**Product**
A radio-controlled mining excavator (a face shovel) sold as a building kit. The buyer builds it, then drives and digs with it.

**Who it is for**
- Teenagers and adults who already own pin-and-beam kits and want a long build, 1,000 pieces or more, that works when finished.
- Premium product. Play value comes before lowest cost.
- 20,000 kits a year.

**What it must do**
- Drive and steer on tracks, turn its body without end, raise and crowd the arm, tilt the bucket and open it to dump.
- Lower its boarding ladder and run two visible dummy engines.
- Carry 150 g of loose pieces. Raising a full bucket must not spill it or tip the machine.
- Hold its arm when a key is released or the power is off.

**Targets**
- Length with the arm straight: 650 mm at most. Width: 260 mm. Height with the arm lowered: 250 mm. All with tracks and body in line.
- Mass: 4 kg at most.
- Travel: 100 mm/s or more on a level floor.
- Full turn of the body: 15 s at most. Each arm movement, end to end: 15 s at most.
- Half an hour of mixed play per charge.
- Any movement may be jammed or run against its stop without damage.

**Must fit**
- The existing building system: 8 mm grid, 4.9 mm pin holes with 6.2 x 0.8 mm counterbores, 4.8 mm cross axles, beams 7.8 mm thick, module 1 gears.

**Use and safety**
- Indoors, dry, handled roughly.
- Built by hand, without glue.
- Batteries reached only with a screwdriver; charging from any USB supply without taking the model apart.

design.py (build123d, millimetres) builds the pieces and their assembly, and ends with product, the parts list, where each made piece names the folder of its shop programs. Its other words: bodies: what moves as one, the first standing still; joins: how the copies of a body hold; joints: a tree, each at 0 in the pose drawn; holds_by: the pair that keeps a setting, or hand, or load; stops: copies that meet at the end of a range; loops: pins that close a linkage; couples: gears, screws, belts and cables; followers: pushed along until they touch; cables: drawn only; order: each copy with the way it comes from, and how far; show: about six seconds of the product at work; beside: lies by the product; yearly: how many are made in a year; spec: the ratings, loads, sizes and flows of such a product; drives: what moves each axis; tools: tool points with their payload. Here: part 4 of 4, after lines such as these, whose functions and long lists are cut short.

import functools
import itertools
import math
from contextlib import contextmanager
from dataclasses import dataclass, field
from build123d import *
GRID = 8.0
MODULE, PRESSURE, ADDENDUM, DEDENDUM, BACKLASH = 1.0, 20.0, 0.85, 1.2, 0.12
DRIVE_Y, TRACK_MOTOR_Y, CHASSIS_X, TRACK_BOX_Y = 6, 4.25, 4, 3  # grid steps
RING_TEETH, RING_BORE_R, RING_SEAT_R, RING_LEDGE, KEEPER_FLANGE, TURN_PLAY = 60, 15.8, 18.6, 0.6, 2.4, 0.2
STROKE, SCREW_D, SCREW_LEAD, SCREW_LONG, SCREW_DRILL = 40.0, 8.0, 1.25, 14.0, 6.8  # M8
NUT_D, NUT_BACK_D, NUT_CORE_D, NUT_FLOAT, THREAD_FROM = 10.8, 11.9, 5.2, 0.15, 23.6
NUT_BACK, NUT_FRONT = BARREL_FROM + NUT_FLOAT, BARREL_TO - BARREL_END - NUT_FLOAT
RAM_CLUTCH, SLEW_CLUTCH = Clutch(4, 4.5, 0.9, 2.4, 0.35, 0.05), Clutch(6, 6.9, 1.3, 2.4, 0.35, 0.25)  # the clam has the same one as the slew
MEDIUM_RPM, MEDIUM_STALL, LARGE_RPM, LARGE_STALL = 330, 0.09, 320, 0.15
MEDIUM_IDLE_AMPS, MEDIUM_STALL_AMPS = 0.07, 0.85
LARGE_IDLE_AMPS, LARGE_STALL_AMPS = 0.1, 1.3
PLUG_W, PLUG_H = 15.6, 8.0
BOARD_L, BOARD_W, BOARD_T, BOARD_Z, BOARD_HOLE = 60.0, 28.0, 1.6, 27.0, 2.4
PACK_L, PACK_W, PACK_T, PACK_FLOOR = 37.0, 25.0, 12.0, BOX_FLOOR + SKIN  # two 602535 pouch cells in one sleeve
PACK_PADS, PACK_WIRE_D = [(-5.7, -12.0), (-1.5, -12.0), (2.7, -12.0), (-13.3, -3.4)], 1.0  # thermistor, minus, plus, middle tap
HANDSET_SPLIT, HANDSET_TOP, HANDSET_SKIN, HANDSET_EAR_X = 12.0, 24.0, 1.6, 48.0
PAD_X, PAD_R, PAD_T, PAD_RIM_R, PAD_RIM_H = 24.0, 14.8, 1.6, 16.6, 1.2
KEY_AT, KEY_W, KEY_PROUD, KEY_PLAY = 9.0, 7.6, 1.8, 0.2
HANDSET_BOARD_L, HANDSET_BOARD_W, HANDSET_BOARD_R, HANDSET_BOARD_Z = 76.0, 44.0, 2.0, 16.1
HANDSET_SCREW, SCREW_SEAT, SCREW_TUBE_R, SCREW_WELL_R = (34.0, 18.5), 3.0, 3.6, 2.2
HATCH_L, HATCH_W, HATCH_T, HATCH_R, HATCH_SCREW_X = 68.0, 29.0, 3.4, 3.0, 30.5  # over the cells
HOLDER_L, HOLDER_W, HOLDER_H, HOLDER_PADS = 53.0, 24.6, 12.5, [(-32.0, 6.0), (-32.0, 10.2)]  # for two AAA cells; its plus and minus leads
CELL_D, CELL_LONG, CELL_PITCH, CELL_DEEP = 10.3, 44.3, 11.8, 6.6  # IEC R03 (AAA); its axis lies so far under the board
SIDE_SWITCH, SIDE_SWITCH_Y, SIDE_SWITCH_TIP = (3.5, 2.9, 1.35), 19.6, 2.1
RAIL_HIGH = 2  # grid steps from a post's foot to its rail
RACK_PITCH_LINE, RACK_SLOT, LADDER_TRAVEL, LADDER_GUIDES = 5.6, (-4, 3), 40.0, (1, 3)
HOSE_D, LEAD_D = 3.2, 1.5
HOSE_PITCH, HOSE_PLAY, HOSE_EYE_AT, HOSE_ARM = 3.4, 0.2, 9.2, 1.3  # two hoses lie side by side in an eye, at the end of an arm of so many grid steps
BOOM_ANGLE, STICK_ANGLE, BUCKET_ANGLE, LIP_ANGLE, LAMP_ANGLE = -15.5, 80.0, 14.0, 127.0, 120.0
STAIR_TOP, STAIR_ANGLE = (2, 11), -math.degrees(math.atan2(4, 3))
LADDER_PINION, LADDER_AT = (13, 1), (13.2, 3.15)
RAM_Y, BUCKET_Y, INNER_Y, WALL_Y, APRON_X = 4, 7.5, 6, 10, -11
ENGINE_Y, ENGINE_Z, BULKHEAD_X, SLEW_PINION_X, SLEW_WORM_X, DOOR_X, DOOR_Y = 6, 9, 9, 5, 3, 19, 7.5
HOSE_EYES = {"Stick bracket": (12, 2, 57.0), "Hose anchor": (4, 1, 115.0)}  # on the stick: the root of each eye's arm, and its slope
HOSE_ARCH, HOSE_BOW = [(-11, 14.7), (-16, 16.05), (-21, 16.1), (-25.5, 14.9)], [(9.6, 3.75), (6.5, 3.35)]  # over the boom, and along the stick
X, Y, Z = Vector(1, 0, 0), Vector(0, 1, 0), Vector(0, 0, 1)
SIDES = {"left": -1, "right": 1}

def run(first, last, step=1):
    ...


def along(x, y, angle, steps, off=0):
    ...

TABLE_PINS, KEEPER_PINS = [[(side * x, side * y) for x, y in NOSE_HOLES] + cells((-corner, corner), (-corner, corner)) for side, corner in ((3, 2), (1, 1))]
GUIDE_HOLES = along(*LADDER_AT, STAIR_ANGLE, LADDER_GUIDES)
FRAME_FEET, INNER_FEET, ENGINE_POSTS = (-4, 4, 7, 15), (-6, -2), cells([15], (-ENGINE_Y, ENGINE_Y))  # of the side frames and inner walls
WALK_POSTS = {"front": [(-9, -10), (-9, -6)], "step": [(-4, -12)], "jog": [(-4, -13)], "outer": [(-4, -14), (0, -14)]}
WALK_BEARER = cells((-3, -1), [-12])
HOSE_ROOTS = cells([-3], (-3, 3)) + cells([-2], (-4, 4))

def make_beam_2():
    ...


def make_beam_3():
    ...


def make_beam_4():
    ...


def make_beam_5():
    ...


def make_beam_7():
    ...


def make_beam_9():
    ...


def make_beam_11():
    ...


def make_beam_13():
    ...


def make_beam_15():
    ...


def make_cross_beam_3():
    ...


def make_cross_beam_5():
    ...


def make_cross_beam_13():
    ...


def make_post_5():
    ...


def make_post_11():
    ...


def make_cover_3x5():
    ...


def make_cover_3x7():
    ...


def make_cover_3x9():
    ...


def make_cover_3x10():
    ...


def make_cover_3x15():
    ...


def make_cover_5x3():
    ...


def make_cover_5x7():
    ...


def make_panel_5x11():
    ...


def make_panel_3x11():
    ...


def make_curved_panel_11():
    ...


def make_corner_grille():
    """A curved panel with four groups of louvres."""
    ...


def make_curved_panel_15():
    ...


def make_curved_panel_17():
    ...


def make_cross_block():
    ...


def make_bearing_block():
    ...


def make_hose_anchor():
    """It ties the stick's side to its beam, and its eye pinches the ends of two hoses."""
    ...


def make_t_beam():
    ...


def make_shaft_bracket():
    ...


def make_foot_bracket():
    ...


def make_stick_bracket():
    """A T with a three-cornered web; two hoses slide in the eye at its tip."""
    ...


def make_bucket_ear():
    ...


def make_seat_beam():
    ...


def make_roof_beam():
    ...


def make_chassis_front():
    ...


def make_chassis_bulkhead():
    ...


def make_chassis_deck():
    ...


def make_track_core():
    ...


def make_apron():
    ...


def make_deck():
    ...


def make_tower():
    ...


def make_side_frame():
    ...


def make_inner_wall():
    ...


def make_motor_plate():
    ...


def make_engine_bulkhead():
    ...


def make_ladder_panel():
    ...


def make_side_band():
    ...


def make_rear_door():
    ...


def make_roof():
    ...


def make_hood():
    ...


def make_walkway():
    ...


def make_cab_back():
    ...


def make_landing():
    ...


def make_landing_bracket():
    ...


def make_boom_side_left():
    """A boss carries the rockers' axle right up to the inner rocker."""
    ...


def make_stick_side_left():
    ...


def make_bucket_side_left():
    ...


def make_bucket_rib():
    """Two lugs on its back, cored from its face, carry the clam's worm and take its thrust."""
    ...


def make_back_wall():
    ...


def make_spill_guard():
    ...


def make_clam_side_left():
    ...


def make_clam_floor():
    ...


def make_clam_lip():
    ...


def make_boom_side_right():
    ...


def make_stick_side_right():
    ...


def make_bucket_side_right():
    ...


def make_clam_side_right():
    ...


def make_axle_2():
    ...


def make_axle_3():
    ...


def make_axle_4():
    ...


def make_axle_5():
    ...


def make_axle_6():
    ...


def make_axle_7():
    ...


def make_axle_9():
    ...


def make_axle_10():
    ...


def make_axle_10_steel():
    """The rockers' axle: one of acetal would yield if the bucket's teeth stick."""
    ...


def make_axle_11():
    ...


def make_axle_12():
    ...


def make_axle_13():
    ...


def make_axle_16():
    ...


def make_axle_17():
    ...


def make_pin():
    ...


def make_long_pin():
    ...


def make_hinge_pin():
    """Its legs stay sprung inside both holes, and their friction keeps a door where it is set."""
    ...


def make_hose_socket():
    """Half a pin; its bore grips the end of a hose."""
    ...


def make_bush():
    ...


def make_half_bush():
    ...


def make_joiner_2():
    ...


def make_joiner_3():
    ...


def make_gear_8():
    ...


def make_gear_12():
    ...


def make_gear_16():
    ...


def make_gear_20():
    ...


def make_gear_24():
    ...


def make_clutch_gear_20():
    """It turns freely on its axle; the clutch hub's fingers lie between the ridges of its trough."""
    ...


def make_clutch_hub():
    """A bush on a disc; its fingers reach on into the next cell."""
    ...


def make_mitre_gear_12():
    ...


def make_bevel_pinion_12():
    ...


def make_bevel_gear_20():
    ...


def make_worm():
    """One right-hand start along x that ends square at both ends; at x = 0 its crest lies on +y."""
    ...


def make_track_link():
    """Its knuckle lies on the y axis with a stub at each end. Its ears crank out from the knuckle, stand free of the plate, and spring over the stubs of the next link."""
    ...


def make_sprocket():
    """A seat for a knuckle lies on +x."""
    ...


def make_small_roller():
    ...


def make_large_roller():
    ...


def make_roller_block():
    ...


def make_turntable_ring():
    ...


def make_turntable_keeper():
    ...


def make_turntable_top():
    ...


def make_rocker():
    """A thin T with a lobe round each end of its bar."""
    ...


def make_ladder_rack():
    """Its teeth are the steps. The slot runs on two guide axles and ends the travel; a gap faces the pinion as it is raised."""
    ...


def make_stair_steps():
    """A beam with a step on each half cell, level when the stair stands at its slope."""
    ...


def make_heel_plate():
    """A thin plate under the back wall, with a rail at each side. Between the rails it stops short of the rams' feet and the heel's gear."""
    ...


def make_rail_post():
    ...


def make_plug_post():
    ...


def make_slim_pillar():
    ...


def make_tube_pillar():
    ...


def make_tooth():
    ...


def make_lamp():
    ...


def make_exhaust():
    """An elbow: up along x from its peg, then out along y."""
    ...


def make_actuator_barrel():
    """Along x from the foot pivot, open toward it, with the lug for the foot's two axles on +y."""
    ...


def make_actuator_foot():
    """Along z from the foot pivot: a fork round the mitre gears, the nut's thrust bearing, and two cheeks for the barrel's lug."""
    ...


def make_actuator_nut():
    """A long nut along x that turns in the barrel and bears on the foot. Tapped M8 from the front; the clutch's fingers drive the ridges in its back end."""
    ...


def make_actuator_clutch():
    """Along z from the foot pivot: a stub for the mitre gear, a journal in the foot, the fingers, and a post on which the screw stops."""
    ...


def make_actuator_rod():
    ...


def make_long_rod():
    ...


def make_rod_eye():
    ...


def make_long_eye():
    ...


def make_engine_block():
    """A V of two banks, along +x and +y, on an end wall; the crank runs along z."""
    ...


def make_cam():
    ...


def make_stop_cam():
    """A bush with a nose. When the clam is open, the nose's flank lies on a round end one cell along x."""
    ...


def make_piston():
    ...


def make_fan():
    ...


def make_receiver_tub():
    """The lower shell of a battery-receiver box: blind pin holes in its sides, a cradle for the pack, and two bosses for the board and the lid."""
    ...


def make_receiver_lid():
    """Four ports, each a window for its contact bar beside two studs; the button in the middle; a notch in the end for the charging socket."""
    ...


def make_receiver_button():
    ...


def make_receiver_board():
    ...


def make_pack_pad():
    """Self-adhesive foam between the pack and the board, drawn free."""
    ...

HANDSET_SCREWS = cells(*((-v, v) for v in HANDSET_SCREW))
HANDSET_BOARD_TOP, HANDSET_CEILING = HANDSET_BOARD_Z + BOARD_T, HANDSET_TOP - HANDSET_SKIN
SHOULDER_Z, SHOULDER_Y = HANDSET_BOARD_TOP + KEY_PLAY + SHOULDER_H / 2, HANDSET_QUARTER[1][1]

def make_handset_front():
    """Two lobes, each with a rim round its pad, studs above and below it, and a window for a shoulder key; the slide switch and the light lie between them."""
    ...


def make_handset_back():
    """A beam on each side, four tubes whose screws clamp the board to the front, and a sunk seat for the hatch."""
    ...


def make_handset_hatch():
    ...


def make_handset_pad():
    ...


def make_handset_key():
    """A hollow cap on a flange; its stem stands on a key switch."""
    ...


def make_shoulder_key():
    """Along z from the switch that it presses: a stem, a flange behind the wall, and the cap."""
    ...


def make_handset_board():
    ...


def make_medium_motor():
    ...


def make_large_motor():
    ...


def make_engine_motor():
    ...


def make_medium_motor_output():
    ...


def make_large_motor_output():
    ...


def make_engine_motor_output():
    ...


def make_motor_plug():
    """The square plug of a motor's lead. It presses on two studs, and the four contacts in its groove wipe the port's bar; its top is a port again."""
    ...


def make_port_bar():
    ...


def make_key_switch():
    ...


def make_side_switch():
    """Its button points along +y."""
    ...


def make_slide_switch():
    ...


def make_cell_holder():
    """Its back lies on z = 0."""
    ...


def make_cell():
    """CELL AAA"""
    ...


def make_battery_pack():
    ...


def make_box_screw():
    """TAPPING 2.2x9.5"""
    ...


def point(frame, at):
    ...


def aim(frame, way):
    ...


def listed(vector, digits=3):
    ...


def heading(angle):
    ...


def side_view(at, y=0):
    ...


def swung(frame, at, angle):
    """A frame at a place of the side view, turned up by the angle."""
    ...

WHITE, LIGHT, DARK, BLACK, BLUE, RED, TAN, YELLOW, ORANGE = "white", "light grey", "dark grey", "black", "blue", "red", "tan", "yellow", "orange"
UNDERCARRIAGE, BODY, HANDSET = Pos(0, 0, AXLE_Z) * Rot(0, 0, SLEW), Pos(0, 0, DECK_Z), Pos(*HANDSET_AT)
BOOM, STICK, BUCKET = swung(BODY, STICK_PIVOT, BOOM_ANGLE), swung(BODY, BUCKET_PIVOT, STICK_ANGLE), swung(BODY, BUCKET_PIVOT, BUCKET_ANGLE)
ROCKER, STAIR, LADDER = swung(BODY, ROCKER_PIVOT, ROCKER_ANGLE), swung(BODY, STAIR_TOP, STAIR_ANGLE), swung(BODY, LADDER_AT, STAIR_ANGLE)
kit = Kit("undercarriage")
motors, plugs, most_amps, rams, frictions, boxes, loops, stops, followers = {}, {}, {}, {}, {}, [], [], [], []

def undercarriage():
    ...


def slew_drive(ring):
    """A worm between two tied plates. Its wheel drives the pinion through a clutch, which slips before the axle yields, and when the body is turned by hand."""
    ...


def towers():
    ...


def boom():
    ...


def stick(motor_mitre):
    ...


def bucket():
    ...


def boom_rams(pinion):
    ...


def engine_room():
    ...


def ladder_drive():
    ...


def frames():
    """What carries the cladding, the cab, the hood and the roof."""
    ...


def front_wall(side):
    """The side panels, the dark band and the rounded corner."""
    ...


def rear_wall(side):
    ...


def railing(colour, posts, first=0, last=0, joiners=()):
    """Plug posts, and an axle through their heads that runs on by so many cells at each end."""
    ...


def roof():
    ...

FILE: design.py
def cab():
    near, far = -WALL_Y, 4 - WALL_Y
    with kit.group("seat", Z):
        for y in run(near + 1, far - 1):
            kit.put("Seat beam", DARK, (-3, y, 12), Y, z=-Y, pins=1 if y < far - 1 else 2)
    for y in (near, far):
        kit.beam(DARK, (-8, y, 12), (0, y, 12), Z)
        kit.beam(WHITE, (1, y, 12), (1, y, 16), Z, X, "Post")
        for x, kind in ((-8, "Slim pillar"), (-4, "Tube pillar"), (-3, "Tube pillar"), (0, "Tube pillar")):
            kit.put(kind, DARK, (x, y, 14), Z, Z)
        kit.beam(WHITE, (-8, y, 16), (0, y, 16), Z)
    kit.beam(WHITE, (-8, near + 1, 12), (-8, far - 1, 12), Z)
    kit.put("Cab back", WHITE, (2, near + 2, 12), z=X)
    with kit.group("cab roof", Z):
        for y, inward in ((near, Y), (far, -Y)):
            with kit.group(f"cab roof {'near' if y == near else 'far'} beam", Y, tint=LIGHT):
                kit.put("Roof beam", WHITE, (0, y, 17), z=-Y)
                with kit.on(frame=swung(BODY, (-9, 17), LAMP_ANGLE)):
                    kit.put("Cross block", WHITE, (0, y + inward.Y, 0), inward, z=-Y, tint=BLUE)
                    kit.put("Lamp", "clear yellow", (1, y + inward.Y, 0), Z, Z, Y)
            if y == near:
                kit.put("Cover 3x10", WHITE, (-3.5, near + 2, 17), Y, tint=LIGHT)


def walkway():
    on_it = lambda name: [(x, y, 11) for x, y in WALK_POSTS[name]]
    with kit.group("walkway", Z):
        kit.put("Walkway", BLACK, (0, 0, 11))
        kit.put("Bearing block", DARK, (-4, -WALL_Y - 1, 10), -Z, -Z, Y)
        kit.beam(LIGHT, *((x, y, 10) for x, y in WALK_BEARER), -Z, tint=BLUE)
        cab()
        railing(DARK, on_it("front"), joiners=[(2, 3)])
        railing(DARK, on_it("outer"), last=2, joiners=[(2, 3), (5.5, 2)])
        kit.beam(BLACK, (-8, -12, 11), (-5, -12, 11), -Y)
        kit.put("Rail post", DARK, (-9, -12, 11), -Y, z=-Y)
        kit.put("Plug post", DARK, *on_it("step"), Z, X, -Y)
        kit.put("Plug post", DARK, *on_it("jog"), Z, Y, X)
        for x in (-7.5, -5.5):
            kit.slip("Joiner 2", DARK, (x, -12, 11 + RAIL_HIGH), X, Z)
        kit.axle(DARK, (-4, -12, 11 + RAIL_HIGH), (-9, -12, 11 + RAIL_HIGH))


def stair_and_ladder(wheel, worm):
    (x, z), inner, outer = LADDER_PINION, -WALL_Y - 1, -WALL_Y - 4
    kit.put("Landing", DARK, (10.5, (inner + outer) / 2, 3), -Y, Y, Z)
    with kit.on("ladder shaft"):
        kit.axle(LIGHT, (x, 1 - ENGINE_Y, z), (x, outer - 1, z))
        pinions = [kit.slip("Gear 12", BLACK, (x, y, z), -Y, travel=42) for y in run(inner, outer, -1)]
    with kit.on(frame=LADDER), kit.group("ladder", -Y, 42), kit.on(kit.joint("ladder", (0, outer, 0), X, "slide", range=[0, LADDER_TRAVEL])):
        racks = []
        for name, first in (("inner", inner), ("outer", inner - 2)):
            with kit.group(f"{name} racks", -Y):
                racks += [kit.put("Ladder rack", BLACK, (0, y, 0), -Y, z=-Y) for y in (first, first - 1)]
        for y in (inner, outer):
            railing(DARK, [(-6, y, 0), (6, y, 0)])
    with kit.group("stair", -Y, 42):
        with kit.on(frame=STAIR):
            kit.beam(WHITE, (0, outer, 0), (12, outer, 0), -Y)
        kit.beam(BLACK, (STAIR_TOP[0] - 6, outer - 1, 11), side_view(STAIR_TOP, outer - 1), -Y, tint=TAN)
        kit.put("Landing bracket", DARK, (0, outer - 1, 0), -Y, z=-Y, tint=BLUE)
        with kit.on(frame=STAIR):
            for y in (outer + 1, outer + 2):
                kit.put("Stair steps", BLACK, (0, y, 0), Y, z=-Y)
            kit.put("Cross beam 13", WHITE, (0, inner, 0), Y, z=-Y)
            railing(DARK, [(3, inner, 0), (7, inner, 0)], first=3, last=2, joiners=[(-2, 3), (2, 3), (5.5, 2)])
    for at in GUIDE_HOLES:
        kit.axle(DARK, side_view(at, -WALL_Y), side_view(at, outer - 1))
    for frame, y, z, posts, ends, joiners in ((STAIR, outer - 1, 0, (2, 6), (9, -1), (0, 4, 8)), (BODY, outer - 2, 3, (9, 13), (9, 13), (11,))):
        with kit.on(frame=frame):
            for t in posts:
                kit.put("Rail post", DARK, (t, y, z), -Y, z=-Y, tint=TAN if frame is STAIR else BLACK)
            for t in joiners:
                kit.slip("Joiner 3", DARK, (t, y, z + RAIL_HIGH), X, -Y)
            kit.axle(DARK, *((t, y, z + RAIL_HIGH) for t in ends))
    kit.couples.append((pinions[0], racks[0], "ladder", 360 / (math.pi * MODULE * 12), {}))
    kit.spin("ladder shaft", -90 - STAIR_ANGLE)
    kit.mesh(worm, wheel)


def handset():
    """Built face down: keys, board, back, then the cells and their hatch."""
    up = lambda *spot: tuple(v / GRID for v in spot)
    pads = [(x, way) for x in (-PAD_X, PAD_X) for way in (X, Y, -X, -Y)]
    with kit.group("handset", Z, 40):
        front = kit.put("Handset front", WHITE, (0, 0, 0))
        for x in (-PAD_X, PAD_X):
            kit.joins.append((kit.put("Handset pad", LIGHT, up(x, 0, HANDSET_TOP)), front, "glue"))
            kit.put("Shoulder key", ORANGE, up(x, SIDE_SWITCH_Y + SIDE_SWITCH_TIP, SHOULDER_Z), -Y, X, Y, travel=4)
        for x, way in pads:
            kit.put("Handset key", ORANGE, up(*(X * x + way * KEY_AT)), -Z, way, Z, travel=20)
        with kit.group("handset board", -Z, 20):
            board = kit.put("Handset board", "green", up(0, 0, HANDSET_BOARD_Z))
            switches = [("Key switch", x + way.X * KEY_AT, way.Y * KEY_AT) for x, way in pads] + [("Side switch", x, SIDE_SWITCH_Y) for x in (-PAD_X, PAD_X)] + [("Slide switch", 0, 0)]
            kit.joins += [(kit.put(kind, BLACK, up(x, y, HANDSET_BOARD_TOP)), board, "solder") for kind, x, y in switches]
            kit.joins.append((kit.put("Cell holder", BLACK, up(0, 0, HANDSET_BOARD_Z), -Z, X, -Z), board, "glue"))
        back = kit.put("Handset back", WHITE, (0, 0, 0), -Z, travel=20)
        for x, y in HANDSET_SCREWS:
            kit.put("Box screw", "steel", up(x, y, HANDSET_BOARD_Z - SCREW_SEAT), -Z, z=-Z, travel=26)
        for side in (1, -1):
            kit.put("Cell", "silver", up(-side * CELL_LONG / 2, -side * CELL_PITCH / 2, HANDSET_BOARD_Z - CELL_DEEP), -Z, z=X * side, travel=18)
        kit.put("Handset hatch", WHITE, (0, 0, 0), -Z)
        for side in (1, -1):
            kit.put("Box screw", "steel", up(side * HATCH_SCREW_X, 0, HATCH_T / 2), -Z, z=-Z, travel=14)
    return back


with kit.on(frame=UNDERCARRIAGE):
    turntable_ring = undercarriage()
with kit.on("slew", BODY):
    with kit.group("deck", Z, 20, pins=len(TABLE_PINS)):
        deck = kit.put("Deck", LIGHT, (0, 0, 0))
        slew_drive(turntable_ring)
    boom_pinion, stick_mitre = towers()
    boom()
    stick(stick_mitre)
    bucket_lip = bucket()
    for post in ENGINE_POSTS:  # the engines' axles run in them
        kit.beam(LIGHT, (*post, 1), (*post, 11), Z, X, "Post")
    ladder_gears = ladder_drive()
    engine_room()
    frames()
    for wall in SIDES.values():
        front_wall(wall)
        rear_wall(wall)
    boom_rams(boom_pinion)
    roof()
    walkway()
    stair_and_ladder(*ladder_gears)
with kit.on(frame=HANDSET):
    handset_back = handset()
kit.fasten()


if __name__ == "__main__":
    assembly = Compound(children=[
        *kit.all("Actuator barrel", make_actuator_barrel),  # Actuator barrel
        *kit.all("Actuator clutch", make_actuator_clutch),  # Actuator clutch
        *kit.all("Actuator foot", make_actuator_foot),  # Actuator foot
        *kit.all("Actuator nut", make_actuator_nut),  # Actuator nut
        *kit.all("Actuator rod", make_actuator_rod),  # Actuator rod
        *kit.all("Apron", make_apron),  # Apron
        *kit.all("Axle 2", make_axle_2),  # Axle 2
        *kit.all("Axle 3", make_axle_3),  # Axle 3
        *kit.all("Axle 4", make_axle_4),  # Axle 4
        *kit.all("Axle 5 dark grey", make_axle_5),  # Axle 5 dark grey
        *kit.all("Axle 5 light grey", make_axle_5),  # Axle 5 light grey
        *kit.all("Axle 6 black", make_axle_6),  # Axle 6 black
        *kit.all("Axle 6 dark grey", make_axle_6),  # Axle 6 dark grey
        *kit.all("Axle 7 dark grey", make_axle_7),  # Axle 7 dark grey
        *kit.all("Axle 7 light grey", make_axle_7),  # Axle 7 light grey
        *kit.all("Axle 9 light grey", make_axle_9),  # Axle 9 light grey
        *kit.all("Axle 9 tan", make_axle_9),  # Axle 9 tan
        *kit.all("Axle 10 black", make_axle_10),  # Axle 10 black
        *kit.all("Axle 10 dark grey", make_axle_10),  # Axle 10 dark grey
        *kit.all("Axle 10 steel", make_axle_10_steel),  # Axle 10 steel
        *kit.all("Axle 11 dark grey", make_axle_11),  # Axle 11 dark grey
        *kit.all("Axle 11 light grey", make_axle_11),  # Axle 11 light grey
        *kit.all("Axle 12", make_axle_12),  # Axle 12
        *kit.all("Axle 13 black", make_axle_13),  # Axle 13 black
        *kit.all("Axle 13 dark grey", make_axle_13),  # Axle 13 dark grey
        *kit.all("Axle 13 light grey", make_axle_13),  # Axle 13 light grey
        *kit.all("Axle 16", make_axle_16),  # Axle 16
        *kit.all("Axle 17", make_axle_17),  # Axle 17
        *kit.all("Back wall", make_back_wall),  # Back wall
        *kit.all("Battery pack", make_battery_pack),  # Battery pack
        *kit.all("Beam 2", make_beam_2),  # Beam 2
        *kit.all("Beam 3 light grey", make_beam_3),  # Beam 3 light grey
        *kit.all("Beam 3 white", make_beam_3),  # Beam 3 white
        *kit.all("Beam 4", make_beam_4),  # Beam 4
        *kit.all("Beam 5", make_beam_5),  # Beam 5
        *kit.all("Beam 7", make_beam_7),  # Beam 7
        *kit.all("Beam 9 dark grey", make_beam_9),  # Beam 9 dark grey
        *kit.all("Beam 9 white", make_beam_9),  # Beam 9 white
        *kit.all("Beam 11 dark grey", make_beam_11),  # Beam 11 dark grey
        *kit.all("Beam 11 white", make_beam_11),  # Beam 11 white
        *kit.all("Beam 13", make_beam_13),  # Beam 13
        *kit.all("Beam 15 dark grey", make_beam_15),  # Beam 15 dark grey
        *kit.all("Beam 15 light grey", make_beam_15),  # Beam 15 light grey
        *kit.all("Bearing block dark grey", make_bearing_block),  # Bearing block dark grey
        *kit.all("Bearing block light grey", make_bearing_block),  # Bearing block light grey
        *kit.all("Bevel gear 20 tan", make_bevel_gear_20),  # Bevel gear 20 tan
        *kit.all("Bevel gear 20 yellow", make_bevel_gear_20),  # Bevel gear 20 yellow
        *kit.all("Bevel pinion 12", make_bevel_pinion_12),  # Bevel pinion 12
        *kit.all("Boom side left", make_boom_side_left),  # Boom side left
        *kit.all("Boom side right", make_boom_side_right),  # Boom side right
        *kit.all("Box screw", make_box_screw),  # Box screw
        *kit.all("Bucket ear", make_bucket_ear),  # Bucket ear
        *kit.all("Bucket rib", make_bucket_rib),  # Bucket rib
        *kit.all("Bucket side left", make_bucket_side_left),  # Bucket side left
        *kit.all("Bucket side right", make_bucket_side_right),  # Bucket side right
        *kit.all("Bush", make_bush),  # Bush
        *kit.all("Cab back", make_cab_back),  # Cab back
        *kit.all("Cam", make_cam),  # Cam
        *kit.all("Cell", make_cell),  # Cell
        *kit.all("Cell holder", make_cell_holder),  # Cell holder
        *kit.all("Chassis bulkhead", make_chassis_bulkhead),  # Chassis bulkhead
        *kit.all("Chassis deck", make_chassis_deck),  # Chassis deck
        *kit.all("Chassis front", make_chassis_front),  # Chassis front
        *kit.all("Clam floor", make_clam_floor),  # Clam floor
        *kit.all("Clam lip", make_clam_lip),  # Clam lip
        *kit.all("Clam side left", make_clam_side_left),  # Clam side left
        *kit.all("Clam side right", make_clam_side_right),  # Clam side right
        *kit.all("Clutch gear 20", make_clutch_gear_20),  # Clutch gear 20
        *kit.all("Clutch hub", make_clutch_hub),  # Clutch hub
        *kit.all("Corner grille", make_corner_grille),  # Corner grille
        *kit.all("Cover 3x5", make_cover_3x5),  # Cover 3x5
        *kit.all("Cover 3x7", make_cover_3x7),  # Cover 3x7
        *kit.all("Cover 3x9", make_cover_3x9),  # Cover 3x9
        *kit.all("Cover 3x10", make_cover_3x10),  # Cover 3x10
        *kit.all("Cover 3x15", make_cover_3x15),  # Cover 3x15
        *kit.all("Cover 5x3", make_cover_5x3),  # Cover 5x3
        *kit.all("Cover 5x7", make_cover_5x7),  # Cover 5x7
        *kit.all("Cross beam 3", make_cross_beam_3),  # Cross beam 3
        *kit.all("Cross beam 5", make_cross_beam_5),  # Cross beam 5
        *kit.all("Cross beam 13 dark grey", make_cross_beam_13),  # Cross beam 13 dark grey
        *kit.all("Cross beam 13 white", make_cross_beam_13),  # Cross beam 13 white
        *kit.all("Cross block dark grey", make_cross_block),  # Cross block dark grey
        *kit.all("Cross block white", make_cross_block),  # Cross block white
        *kit.all("Curved panel 11", make_curved_panel_11),  # Curved panel 11
        *kit.all("Curved panel 15 dark grey", make_curved_panel_15),  # Curved panel 15 dark grey
        *kit.all("Curved panel 15 white", make_curved_panel_15),  # Curved panel 15 white
        *kit.all("Curved panel 17", make_curved_panel_17),  # Curved panel 17
        *kit.all("Deck", make_deck),  # Deck
        *kit.all("Engine block", make_engine_block),  # Engine block
        *kit.all("Engine bulkhead", make_engine_bulkhead),  # Engine bulkhead
        *kit.all("Engine motor", make_engine_motor),  # Engine motor
        *kit.all("Engine motor output", make_engine_motor_output),  # Engine motor output
        *kit.all("Exhaust", make_exhaust),  # Exhaust
        *kit.all("Fan", make_fan),  # Fan
        *kit.all("Foot bracket", make_foot_bracket),  # Foot bracket
        *kit.all("Gear 8", make_gear_8),  # Gear 8
        *kit.all("Gear 12", make_gear_12),  # Gear 12
        *kit.all("Gear 16", make_gear_16),  # Gear 16
        *kit.all("Gear 20 black", make_gear_20),  # Gear 20 black
        *kit.all("Gear 20 dark grey", make_gear_20),  # Gear 20 dark grey
        *kit.all("Gear 24", make_gear_24),  # Gear 24
        *kit.all("Half bush dark grey", make_half_bush),  # Half bush dark grey
        *kit.all("Half bush light grey", make_half_bush),  # Half bush light grey
        *kit.all("Half bush yellow", make_half_bush),  # Half bush yellow
        *kit.all("Handset back", make_handset_back),  # Handset back
        *kit.all("Handset board", make_handset_board),  # Handset board
        *kit.all("Handset front", make_handset_front),  # Handset front
        *kit.all("Handset hatch", make_handset_hatch),  # Handset hatch
        *kit.all("Handset key", make_handset_key),  # Handset key
        *kit.all("Handset pad", make_handset_pad),  # Handset pad
        *kit.all("Heel plate", make_heel_plate),  # Heel plate
        *kit.all("Hinge pin", make_hinge_pin),  # Hinge pin
        *kit.all("Hood", make_hood),  # Hood
        *kit.all("Hose anchor", make_hose_anchor),  # Hose anchor
        *kit.all("Hose socket", make_hose_socket),  # Hose socket
        *kit.all("Inner wall", make_inner_wall),  # Inner wall
        *kit.all("Joiner 2 dark grey", make_joiner_2),  # Joiner 2 dark grey
        *kit.all("Joiner 2 yellow", make_joiner_2),  # Joiner 2 yellow
        *kit.all("Joiner 3", make_joiner_3),  # Joiner 3
        *kit.all("Key switch", make_key_switch),  # Key switch
        *kit.all("Ladder panel", make_ladder_panel),  # Ladder panel
        *kit.all("Ladder rack", make_ladder_rack),  # Ladder rack
        *kit.all("Lamp clear red", make_lamp),  # Lamp clear red
        *kit.all("Lamp clear yellow", make_lamp),  # Lamp clear yellow
        *kit.all("Landing", make_landing),  # Landing
        *kit.all("Landing bracket", make_landing_bracket),  # Landing bracket
        *kit.all("Large motor", make_large_motor),  # Large motor
        *kit.all("Large motor output", make_large_motor_output),  # Large motor output
        *kit.all("Large roller", make_large_roller),  # Large roller
        *kit.all("Long eye", make_long_eye),  # Long eye
        *kit.all("Long pin", make_long_pin),  # Long pin
        *kit.all("Long rod", make_long_rod),  # Long rod
        *kit.all("Medium motor", make_medium_motor),  # Medium motor
        *kit.all("Medium motor output", make_medium_motor_output),  # Medium motor output
        *kit.all("Mitre gear 12", make_mitre_gear_12),  # Mitre gear 12
        *kit.all("Motor plate", make_motor_plate),  # Motor plate
        *kit.all("Motor plug", make_motor_plug),  # Motor plug
        *kit.all("Pack pad", make_pack_pad),  # Pack pad
        *kit.all("Panel 3x11", make_panel_3x11),  # Panel 3x11
        *kit.all("Panel 5x11", make_panel_5x11),  # Panel 5x11
        *kit.all("Pin black", make_pin),  # Pin black
        *kit.all("Pin blue", make_pin),  # Pin blue
        *kit.all("Pin light grey", make_pin),  # Pin light grey
        *kit.all("Pin red", make_pin),  # Pin red
        *kit.all("Pin tan", make_pin),  # Pin tan
        *kit.all("Piston", make_piston),  # Piston
        *kit.all("Plug post", make_plug_post),  # Plug post
        *kit.all("Port bar", make_port_bar),  # Port bar
        *kit.all("Post 5", make_post_5),  # Post 5
        *kit.all("Post 11", make_post_11),  # Post 11
        *kit.all("Rail post", make_rail_post),  # Rail post
        *kit.all("Rear door", make_rear_door),  # Rear door
        *kit.all("Receiver board", make_receiver_board),  # Receiver board
        *kit.all("Receiver button", make_receiver_button),  # Receiver button
        *kit.all("Receiver lid", make_receiver_lid),  # Receiver lid
        *kit.all("Receiver tub", make_receiver_tub),  # Receiver tub
        *kit.all("Rocker", make_rocker),  # Rocker
        *kit.all("Rod eye", make_rod_eye),  # Rod eye
        *kit.all("Roller block", make_roller_block),  # Roller block
        *kit.all("Roof", make_roof),  # Roof
        *kit.all("Roof beam", make_roof_beam),  # Roof beam
        *kit.all("Seat beam", make_seat_beam),  # Seat beam
        *kit.all("Shaft bracket", make_shaft_bracket),  # Shaft bracket
        *kit.all("Shoulder key", make_shoulder_key),  # Shoulder key
        *kit.all("Side band", make_side_band),  # Side band
        *kit.all("Side frame", make_side_frame),  # Side frame
        *kit.all("Side switch", make_side_switch),  # Side switch
        *kit.all("Slide switch", make_slide_switch),  # Slide switch
        *kit.all("Slim pillar", make_slim_pillar),  # Slim pillar
        *kit.all("Small roller", make_small_roller),  # Small roller
        *kit.all("Spill guard", make_spill_guard),  # Spill guard
        *kit.all("Sprocket", make_sprocket),  # Sprocket
        *kit.all("Stair steps", make_stair_steps),  # Stair steps
        *kit.all("Stick bracket", make_stick_bracket),  # Stick bracket
        *kit.all("Stick side left", make_stick_side_left),  # Stick side left
        *kit.all("Stick side right", make_stick_side_right),  # Stick side right
        *kit.all("Stop cam", make_stop_cam),  # Stop cam
        *kit.all("T beam", make_t_beam),  # T beam
        *kit.all("Tooth", make_tooth),  # Tooth
        *kit.all("Tower", make_tower),  # Tower
        *kit.all("Track core", make_track_core),  # Track core
        *kit.all("Track link", make_track_link),  # Track link

        *kit.all("Tube pillar", make_tube_pillar),  # Tube pillar
        *kit.all("Turntable keeper", make_turntable_keeper),  # Turntable keeper
        *kit.all("Turntable ring", make_turntable_ring),  # Turntable ring
        *kit.all("Turntable top", make_turntable_top),  # Turntable top
        *kit.all("Walkway", make_walkway),  # Walkway
        *kit.all("Worm", make_worm),  # Worm
    ])

FINISH = {WHITE: "#f4f4f2 plastic", LIGHT: "#8f9396 plastic", DARK: "#5e6163 plastic", BLACK: "#17181a plastic", BLUE: "#1330b4 plastic", RED: "#c4161c plastic", TAN: "#c8913c plastic",
          YELLOW: "#f2cd1c plastic", ORANGE: "#f06a1e plastic", "clear red": "#b00f18 plastic", "clear yellow": "#e8d020 plastic", "bright": "stainless steel", "silver": "aluminium", "foam": "black rubber", "green": "#1c6a34 plastic", "steel": "zinc steel"}
ACETAL = ("Pin", "Long pin", "Hinge pin", "Hose socket", "Axle", "Gear", "Bevel", "Mitre", "Worm", "Track link", "Actuator nut", "Actuator clutch", "Clutch", "Cam", "Piston", "Turntable keeper", "Slim pillar")
MOTORS = {"Medium motor": ("7.4 V 6 W medium gear motor, brushed and suppressed, 330 rpm, pin-hole nose", 29, MEDIUM_RPM, MEDIUM_STALL), "Large motor": ("7.4 V 9 W large gear motor, brushed and suppressed, 320 rpm, pin-hole nose", 40, LARGE_RPM, LARGE_STALL),
          "Engine motor": ("7.4 V 6 W medium gear motor, brushed and suppressed, 330 rpm, clear orange nose", 29, MEDIUM_RPM, MEDIUM_STALL)}
BOUGHT = {**{name: {"bought": sold, "grams": grams, "material": "ABS"} for name, (sold, grams, _, _) in MOTORS.items()},
          **{f"{name} output": {"bought": sold, "grams": 1, "material": "acetal (POM)"} for name, (sold, _, _, _) in MOTORS.items()},
          "Motor plug": {"bought": "four-pole stud plug on a motor's lead", "grams": 2, "material": "ABS"},
          "Port bar": {"bought": "four-pole board socket for stud plugs, 9 V 2 A", "grams": 0.6, "material": "PA6"},
          "Battery pack": {"bought": "lithium polymer pack 2S 602535, 7.4 V 500 mAh 10C, with protection, middle tap and thermistor", "grams": 23, "material": "aluminium"},
          "Key switch": {"bought": "tactile key switch 5.2 x 5.2, 12 V 50 mA", "grams": 0.2, "material": "PA6"},
          "Side switch": {"bought": "side-push tactile key switch 3.5 x 2.9, 12 V 50 mA", "grams": 0.1, "material": "PA6"},
          "Slide switch": {"bought": "slide switch 9 x 3.6, two poles, lever 4 mm, 6 V 0.3 A", "grams": 0.3, "material": "PA6"},
          "Cell holder": {"bought": "holder for 2 AAA cells, with leads and adhesive back", "grams": 6, "material": "ABS"},
          "Cell": {"bought": "CELL AAA"},
          "Box screw": {"bought": "TAPPING 2.2x9.5"}}
GEARS, WORM, SCREW = 0.8, 0.3, 0.1  # estimated efficiencies of the dry drives
RODS = ("Actuator rod", "Long rod")
THREADS = {**{rod: [{"male": True, "d": SCREW_D, "pitch": SCREW_LEAD, "from": [0, 0, 0], "to": [0, 0, SCREW_LONG - 0.6]}] for rod in RODS},
           "Actuator nut": [{"male": False, "d": SCREW_D, "pitch": SCREW_LEAD, "from": [NUT_FRONT, 0, 0], "to": [THREAD_FROM, 0, 0]}]}
RAM_SLIPS = RAM_CLUTCH.slips * 1000 * math.tau * SCREW / SCREW_LEAD  # N


def cable(d, leave, arrive, *runs):
    """Each run: the body that holds the cable, that body's frame, and points in grid steps. leave, arrive: its way at the two ends."""
    spots = [(body, point(frame, at)) for body, frame, places in runs for at in places]
    legs = [b - a for (_, a), (_, b) in zip(spots, spots[1:])]
    ways = [aim(runs[0][1], leave), *((a / a.length**2 + b / b.length**2).normalized() for a, b in zip(legs, legs[1:])), aim(runs[-1][1], arrive)]
    return {"d": d, "finish": "black rubber", "through": [[body, listed(spot, 2), listed(way)] for (body, spot), way in zip(spots, ways)]}


def lead(drive, leave, side, *runs):
    """A motor's lead: out of its case, along the runs and into a side of its plug."""
    return cable(LEAD_D, leave, -side, *runs, (*plugs[drive], [(side * PLUG_W + Z * PLUG_H) / (2 * GRID)]))


def hose(side, outer):
    """From a socket in the hood, beside the boom, through the eye of the stick's bracket, and bowed to the anchor at the stick's foot."""
    y, (x, root_y), apart = side * RAM_Y, HOSE_ROOTS[2 * outer + (side > 0)], (outer - 0.5) * HOSE_PITCH / GRID
    eye = lambda kind, steps: [side_view(along(*HOSE_EYES[kind], [HOSE_EYE_AT / GRID + apart], step)[0], y) for step in steps]
    arch = [(ax, y, az + apart) for ax, az in HOSE_ARCH]
    bow = [(t, y + 0.1 * side, off + apart) for t, off in HOSE_BOW]
    return cable(HOSE_D, Z, heading(HOSE_EYES["Hose anchor"][2] + 90), ("slew", BODY, [(x, root_y, 11.2), (x - 2, (root_y + y) / 2, 12.8 + apart)]), ("boom", BODY, arch),
                 ("stick", STICK, eye("Stick bracket", (-0.7, 0.7)) + bow + eye("Hose anchor", (-0.6, 0.4))))


def holder_wire(x, y):
    """From the end of the cell holder to a hole in the handset's board."""
    return cable(PACK_WIRE_D, -X, Z, ("undercarriage", HANDSET, [Vector(spot) / GRID for spot in ((-HOLDER_L / 2, y, HANDSET_BOARD_Z - CELL_DEEP), (x, y, HANDSET_BOARD_Z))]))


def pack_wire(box, x, y):
    """From the top of the pack to a pad under the board."""
    root = max(y, 1 - PACK_T / 2)
    places, lean = [Vector(spot) / GRID for spot in ((x, root, PACK_FLOOR + PACK_W), (x, y, BOARD_Z))], Y * (y < root)
    return cable(PACK_WIRE_D, (Z - 2 * lean).normalized(), (Z - lean).normalized(), (box.body, box.place, places))


def arm_run(y):
    """Up inside the stick, over its pivot and back inside the boom."""
    # The leads lie loose between the covers and slide there
    return ("stick", STICK, [(4.5, y, 2.4), (12, y, 2.3)]), ("boom", BOOM, [(0.4, y, 1.3), (5, y, 3), (17, y, 2.6)])


def material(kind):
    return {**dict.fromkeys((*RODS, "Axle 10 steel"), "stainless steel 304"), "Receiver board": "FR4", "Handset board": "FR4", "Pack pad": "foam", "Lamp": "PC"}.get(kind, "acetal (POM)" if kind.startswith(ACETAL) else "ABS")


def piece(copy):
    made = {"folder": copy.kind.lower().replace(" ", "_"), "material": material(copy.kind), **({"threads": THREADS[copy.kind]} if copy.kind in THREADS else {})}
    if copy.kind == "Hinge pin":
        made["flexible"] = True
    return {**BOUGHT.get(copy.kind, made), "finish": FINISH[copy.colour]}


def drive(joint, motor, efficiency, slips=math.inf):
    """What the motor gives at the joint through the gears that follow it. At the peak, its port's current or a clutch sets the limit; for good, a third of stall."""
    case, output = motors[motor]
    _, _, rpm, stall = MOTORS[case.kind]
    idle_amps, stall_amps = (LARGE_IDLE_AMPS, LARGE_STALL_AMPS) if case.kind == "Large motor" else (MEDIUM_IDLE_AMPS, MEDIUM_STALL_AMPS)
    body, ratio = output.body, 1.0
    while body != joint:
        body, step = next((on, step) for follower, _, on, step, _ in kit.couples if follower.body == body)
        ratio *= abs(step)
    stalled = stall * efficiency * ratio * (1000 * math.pi / 180 if kit.joints[joint]["type"] == "slide" else 1)
    limited = stalled * (most_amps[motor] - idle_amps) / (stall_amps - idle_amps)
    return {"joint": joint, "by": [case.name, output.name], "rated": round(min(stalled / 3, limited, 0.8 * slips), 2), "peak": round(min(limited, slips), 2), "speed": round(6 * rpm / ratio, 1)}


def work(seconds, **to):
    joints = {"boom": ["boom ram left"], "stick": ["stick ram"], "bucket": ["bucket ram left"], "tracks": ["left track", "right track"]}
    return {"move": {joint: value for axis, value in to.items() for joint in joints.get(axis, [axis])}, "seconds": seconds}


product = {
    "name": "RC mining excavator building kit",
    "yearly": 20000,
    "pieces": {copy.title: piece(copy) for copy in kit.copies},
    "bodies": {body: [copy.name for copy in kit.copies if copy.body == body] for body in ("undercarriage", *kit.joints)},
    "joins": [[a.name, b.name, how] for a, b, how in kit.joins],
    "joints": [{**joint, **({"holds_by": [copy.name for copy in frictions[name]]} if name in frictions else {})} for name, joint in kit.joints.items()],
    "stops": [{"joint": joint, "at": end, "between": [a.name, b.name]} for joint, end, a, b in stops],
    "loops": loops,
    "couples": [{"follows": follower.body, "drive": on, "between": [follower.name, driver.name], **({"ratio": ratio} if ratio else {"belt": more["belt"].name})} for follower, driver, on, ratio, more in kit.couples],
    "followers": [{"joint": piston.body, "between": [piston.name, cam.name], "toward": -1} for piston, cam in followers],
    # The boom's and the bucket's figures are for both rams together.
    "drives": [drive("left track", "left track", GEARS), drive("right track", "right track", GEARS), drive("slew", "slew", WORM, SLEW_CLUTCH.slips * RING_TEETH / 20),
               drive("boom ram left", "boom", SCREW, 2 * RAM_SLIPS), drive("stick ram", "stick", SCREW, RAM_SLIPS), drive("bucket ram left", "bucket", SCREW, 2 * RAM_SLIPS),
               drive("clam", "clam", WORM, SLEW_CLUTCH.slips), drive("ladder", "ladder", WORM), drive("engines", "engine", 1)],
    "tools": [{"on": bucket_lip.name, "at": listed(point(bucket_lip.place, (0, 3, -0.5))), "payload_kg": 0.15}],
    # Rails: each box holds a protected two-cell pack, 7.4 V, 5 A at the most, and a receiver board with a 4 A fuse and four 2 A bridges.
    # A charger on the board fills the pack through the fuse with about 0.3 A from any USB supply and balances its cells, while its thermistor reads 0 to 45 C.
    # Its key switches the bridges off, as does loss of the radio signal; both act through the controller, whose program is not part of this design.
    # Each bridge holds its port to 0.74 A, which keeps a jammed track's axles from yielding; the second port gives 0.29 A, for the worm drives that run against a stop.
    # Track box, in the undercarriage so that no wire crosses the turntable: left and right track motors, 1.5 A in all.
    # Arm box: bucket, clam (second port), boom and stick motors, 2.5 A in all. Body box: slew, ladder (second port) and engine motors, 1.8 A in all.
    # Handset: two AAA cells, 3 V, feed its radio module through the slide switch, 15 mA at the most; ten keys go to the module's inputs.
    # Each motor's lead ends in a plug on its port. The screws and worms lock themselves: there are no brakes or sensors.
    "cables": [
        *[pack_wire(box, *pad) for box in boxes for pad in PACK_PADS],
        *[holder_wire(*pad) for pad in HOLDER_PADS],
        *[hose(side, outer) for side in (-1, 1) for outer in (0, 1)],
        *[lead(f"{name} track", -Y * s, X, ("undercarriage", UNDERCARRIAGE, [(0, s * 2.78, 0), (1.6, 0.8 + s, 0.5 - 0.4 * s), (CHASSIS_X, 1.9, 0.5 - 0.5 * s), (8, 2, 0.5 - 0.9 * s)])) for name, s in SIDES.items()],
        lead("boom", X, X, ("slew", BODY, [(-0.54, 0, 2), (0.6, 0, 2.1), (1.7, 0, 3.2), (3.2, 0.2, 4.6), (8, 0.6, 6.9), (12.5, 1, 7.1)])),
        lead("stick", X, X, ("slew", BODY, [(1.46, 0, 5), (8, 2.6, 6.9), (12.5, 3, 7.1)])),
        lead("slew", Z, X, ("slew", BODY, [(SLEW_WORM_X, 7.6, 3.48), (3.6, 5.6, 4.6), (5.6, 0, 4.5), (7.4, -2.6, 5.4)])),
        lead("ladder", -X, X, ("slew", BODY, [(4.54, -ENGINE_Y, 3), (3.2, -5.2, 4.2), (4.4, -3.2, 5.8), (7.4, -1.3, 6.1)])),
        lead("engine", X, -X, ("slew", BODY, [(15.46, 0, ENGINE_Z), (17.5, -0.4, 8.2), (18.4, -0.9, 6.9)])),
        lead("bucket", Z, X, ("bucket", BUCKET, [(-0.5, 5.2, -3.53), (0.3, 3.6, -2), (0.8, 1, -0.4), (0.6, 0.5, 1.2)]), *arm_run(0.5), ("slew", BODY, [(-3.5, 0.5, 9.2), (4, 1, 6.8)])),
        lead("clam", (Y + Z).normalized(), X, ("bucket", BUCKET, [(-1, -5.8, -0.53), (-1, -4.2, 0.05), (-0.9, -2, 0.5), (-0.2, -1.3, 1.6)]), *arm_run(-0.5), ("slew", BODY, [(-3.5, -0.2, 9.6), (4, 2.4, 7.6), (7, 3, 6.1)])),
    ],
    "beside": [handset_back.name],
    "order": kit.order(kit.steps),
    "show": [work(1.2, boom=4, stick=20, bucket=-4, tracks=360, engines=720, ladder=40), work(1.4, boom=36, stick=24, bucket=0, tracks=360, engines=1560, ladder=0),
             work(1.4, boom=36, stick=24, bucket=0, slew=-70, engines=2400), work(1.0, boom=36, stick=24, bucket=-14, slew=-70, clam=58, engines=3000),
             work(1.6, boom=0, stick=0, bucket=0, slew=0, clam=0, tracks=0, engines=3960)],
    "spec": {"grams": 3500, "volts": 7.4, "run_hours": 0.5},
}
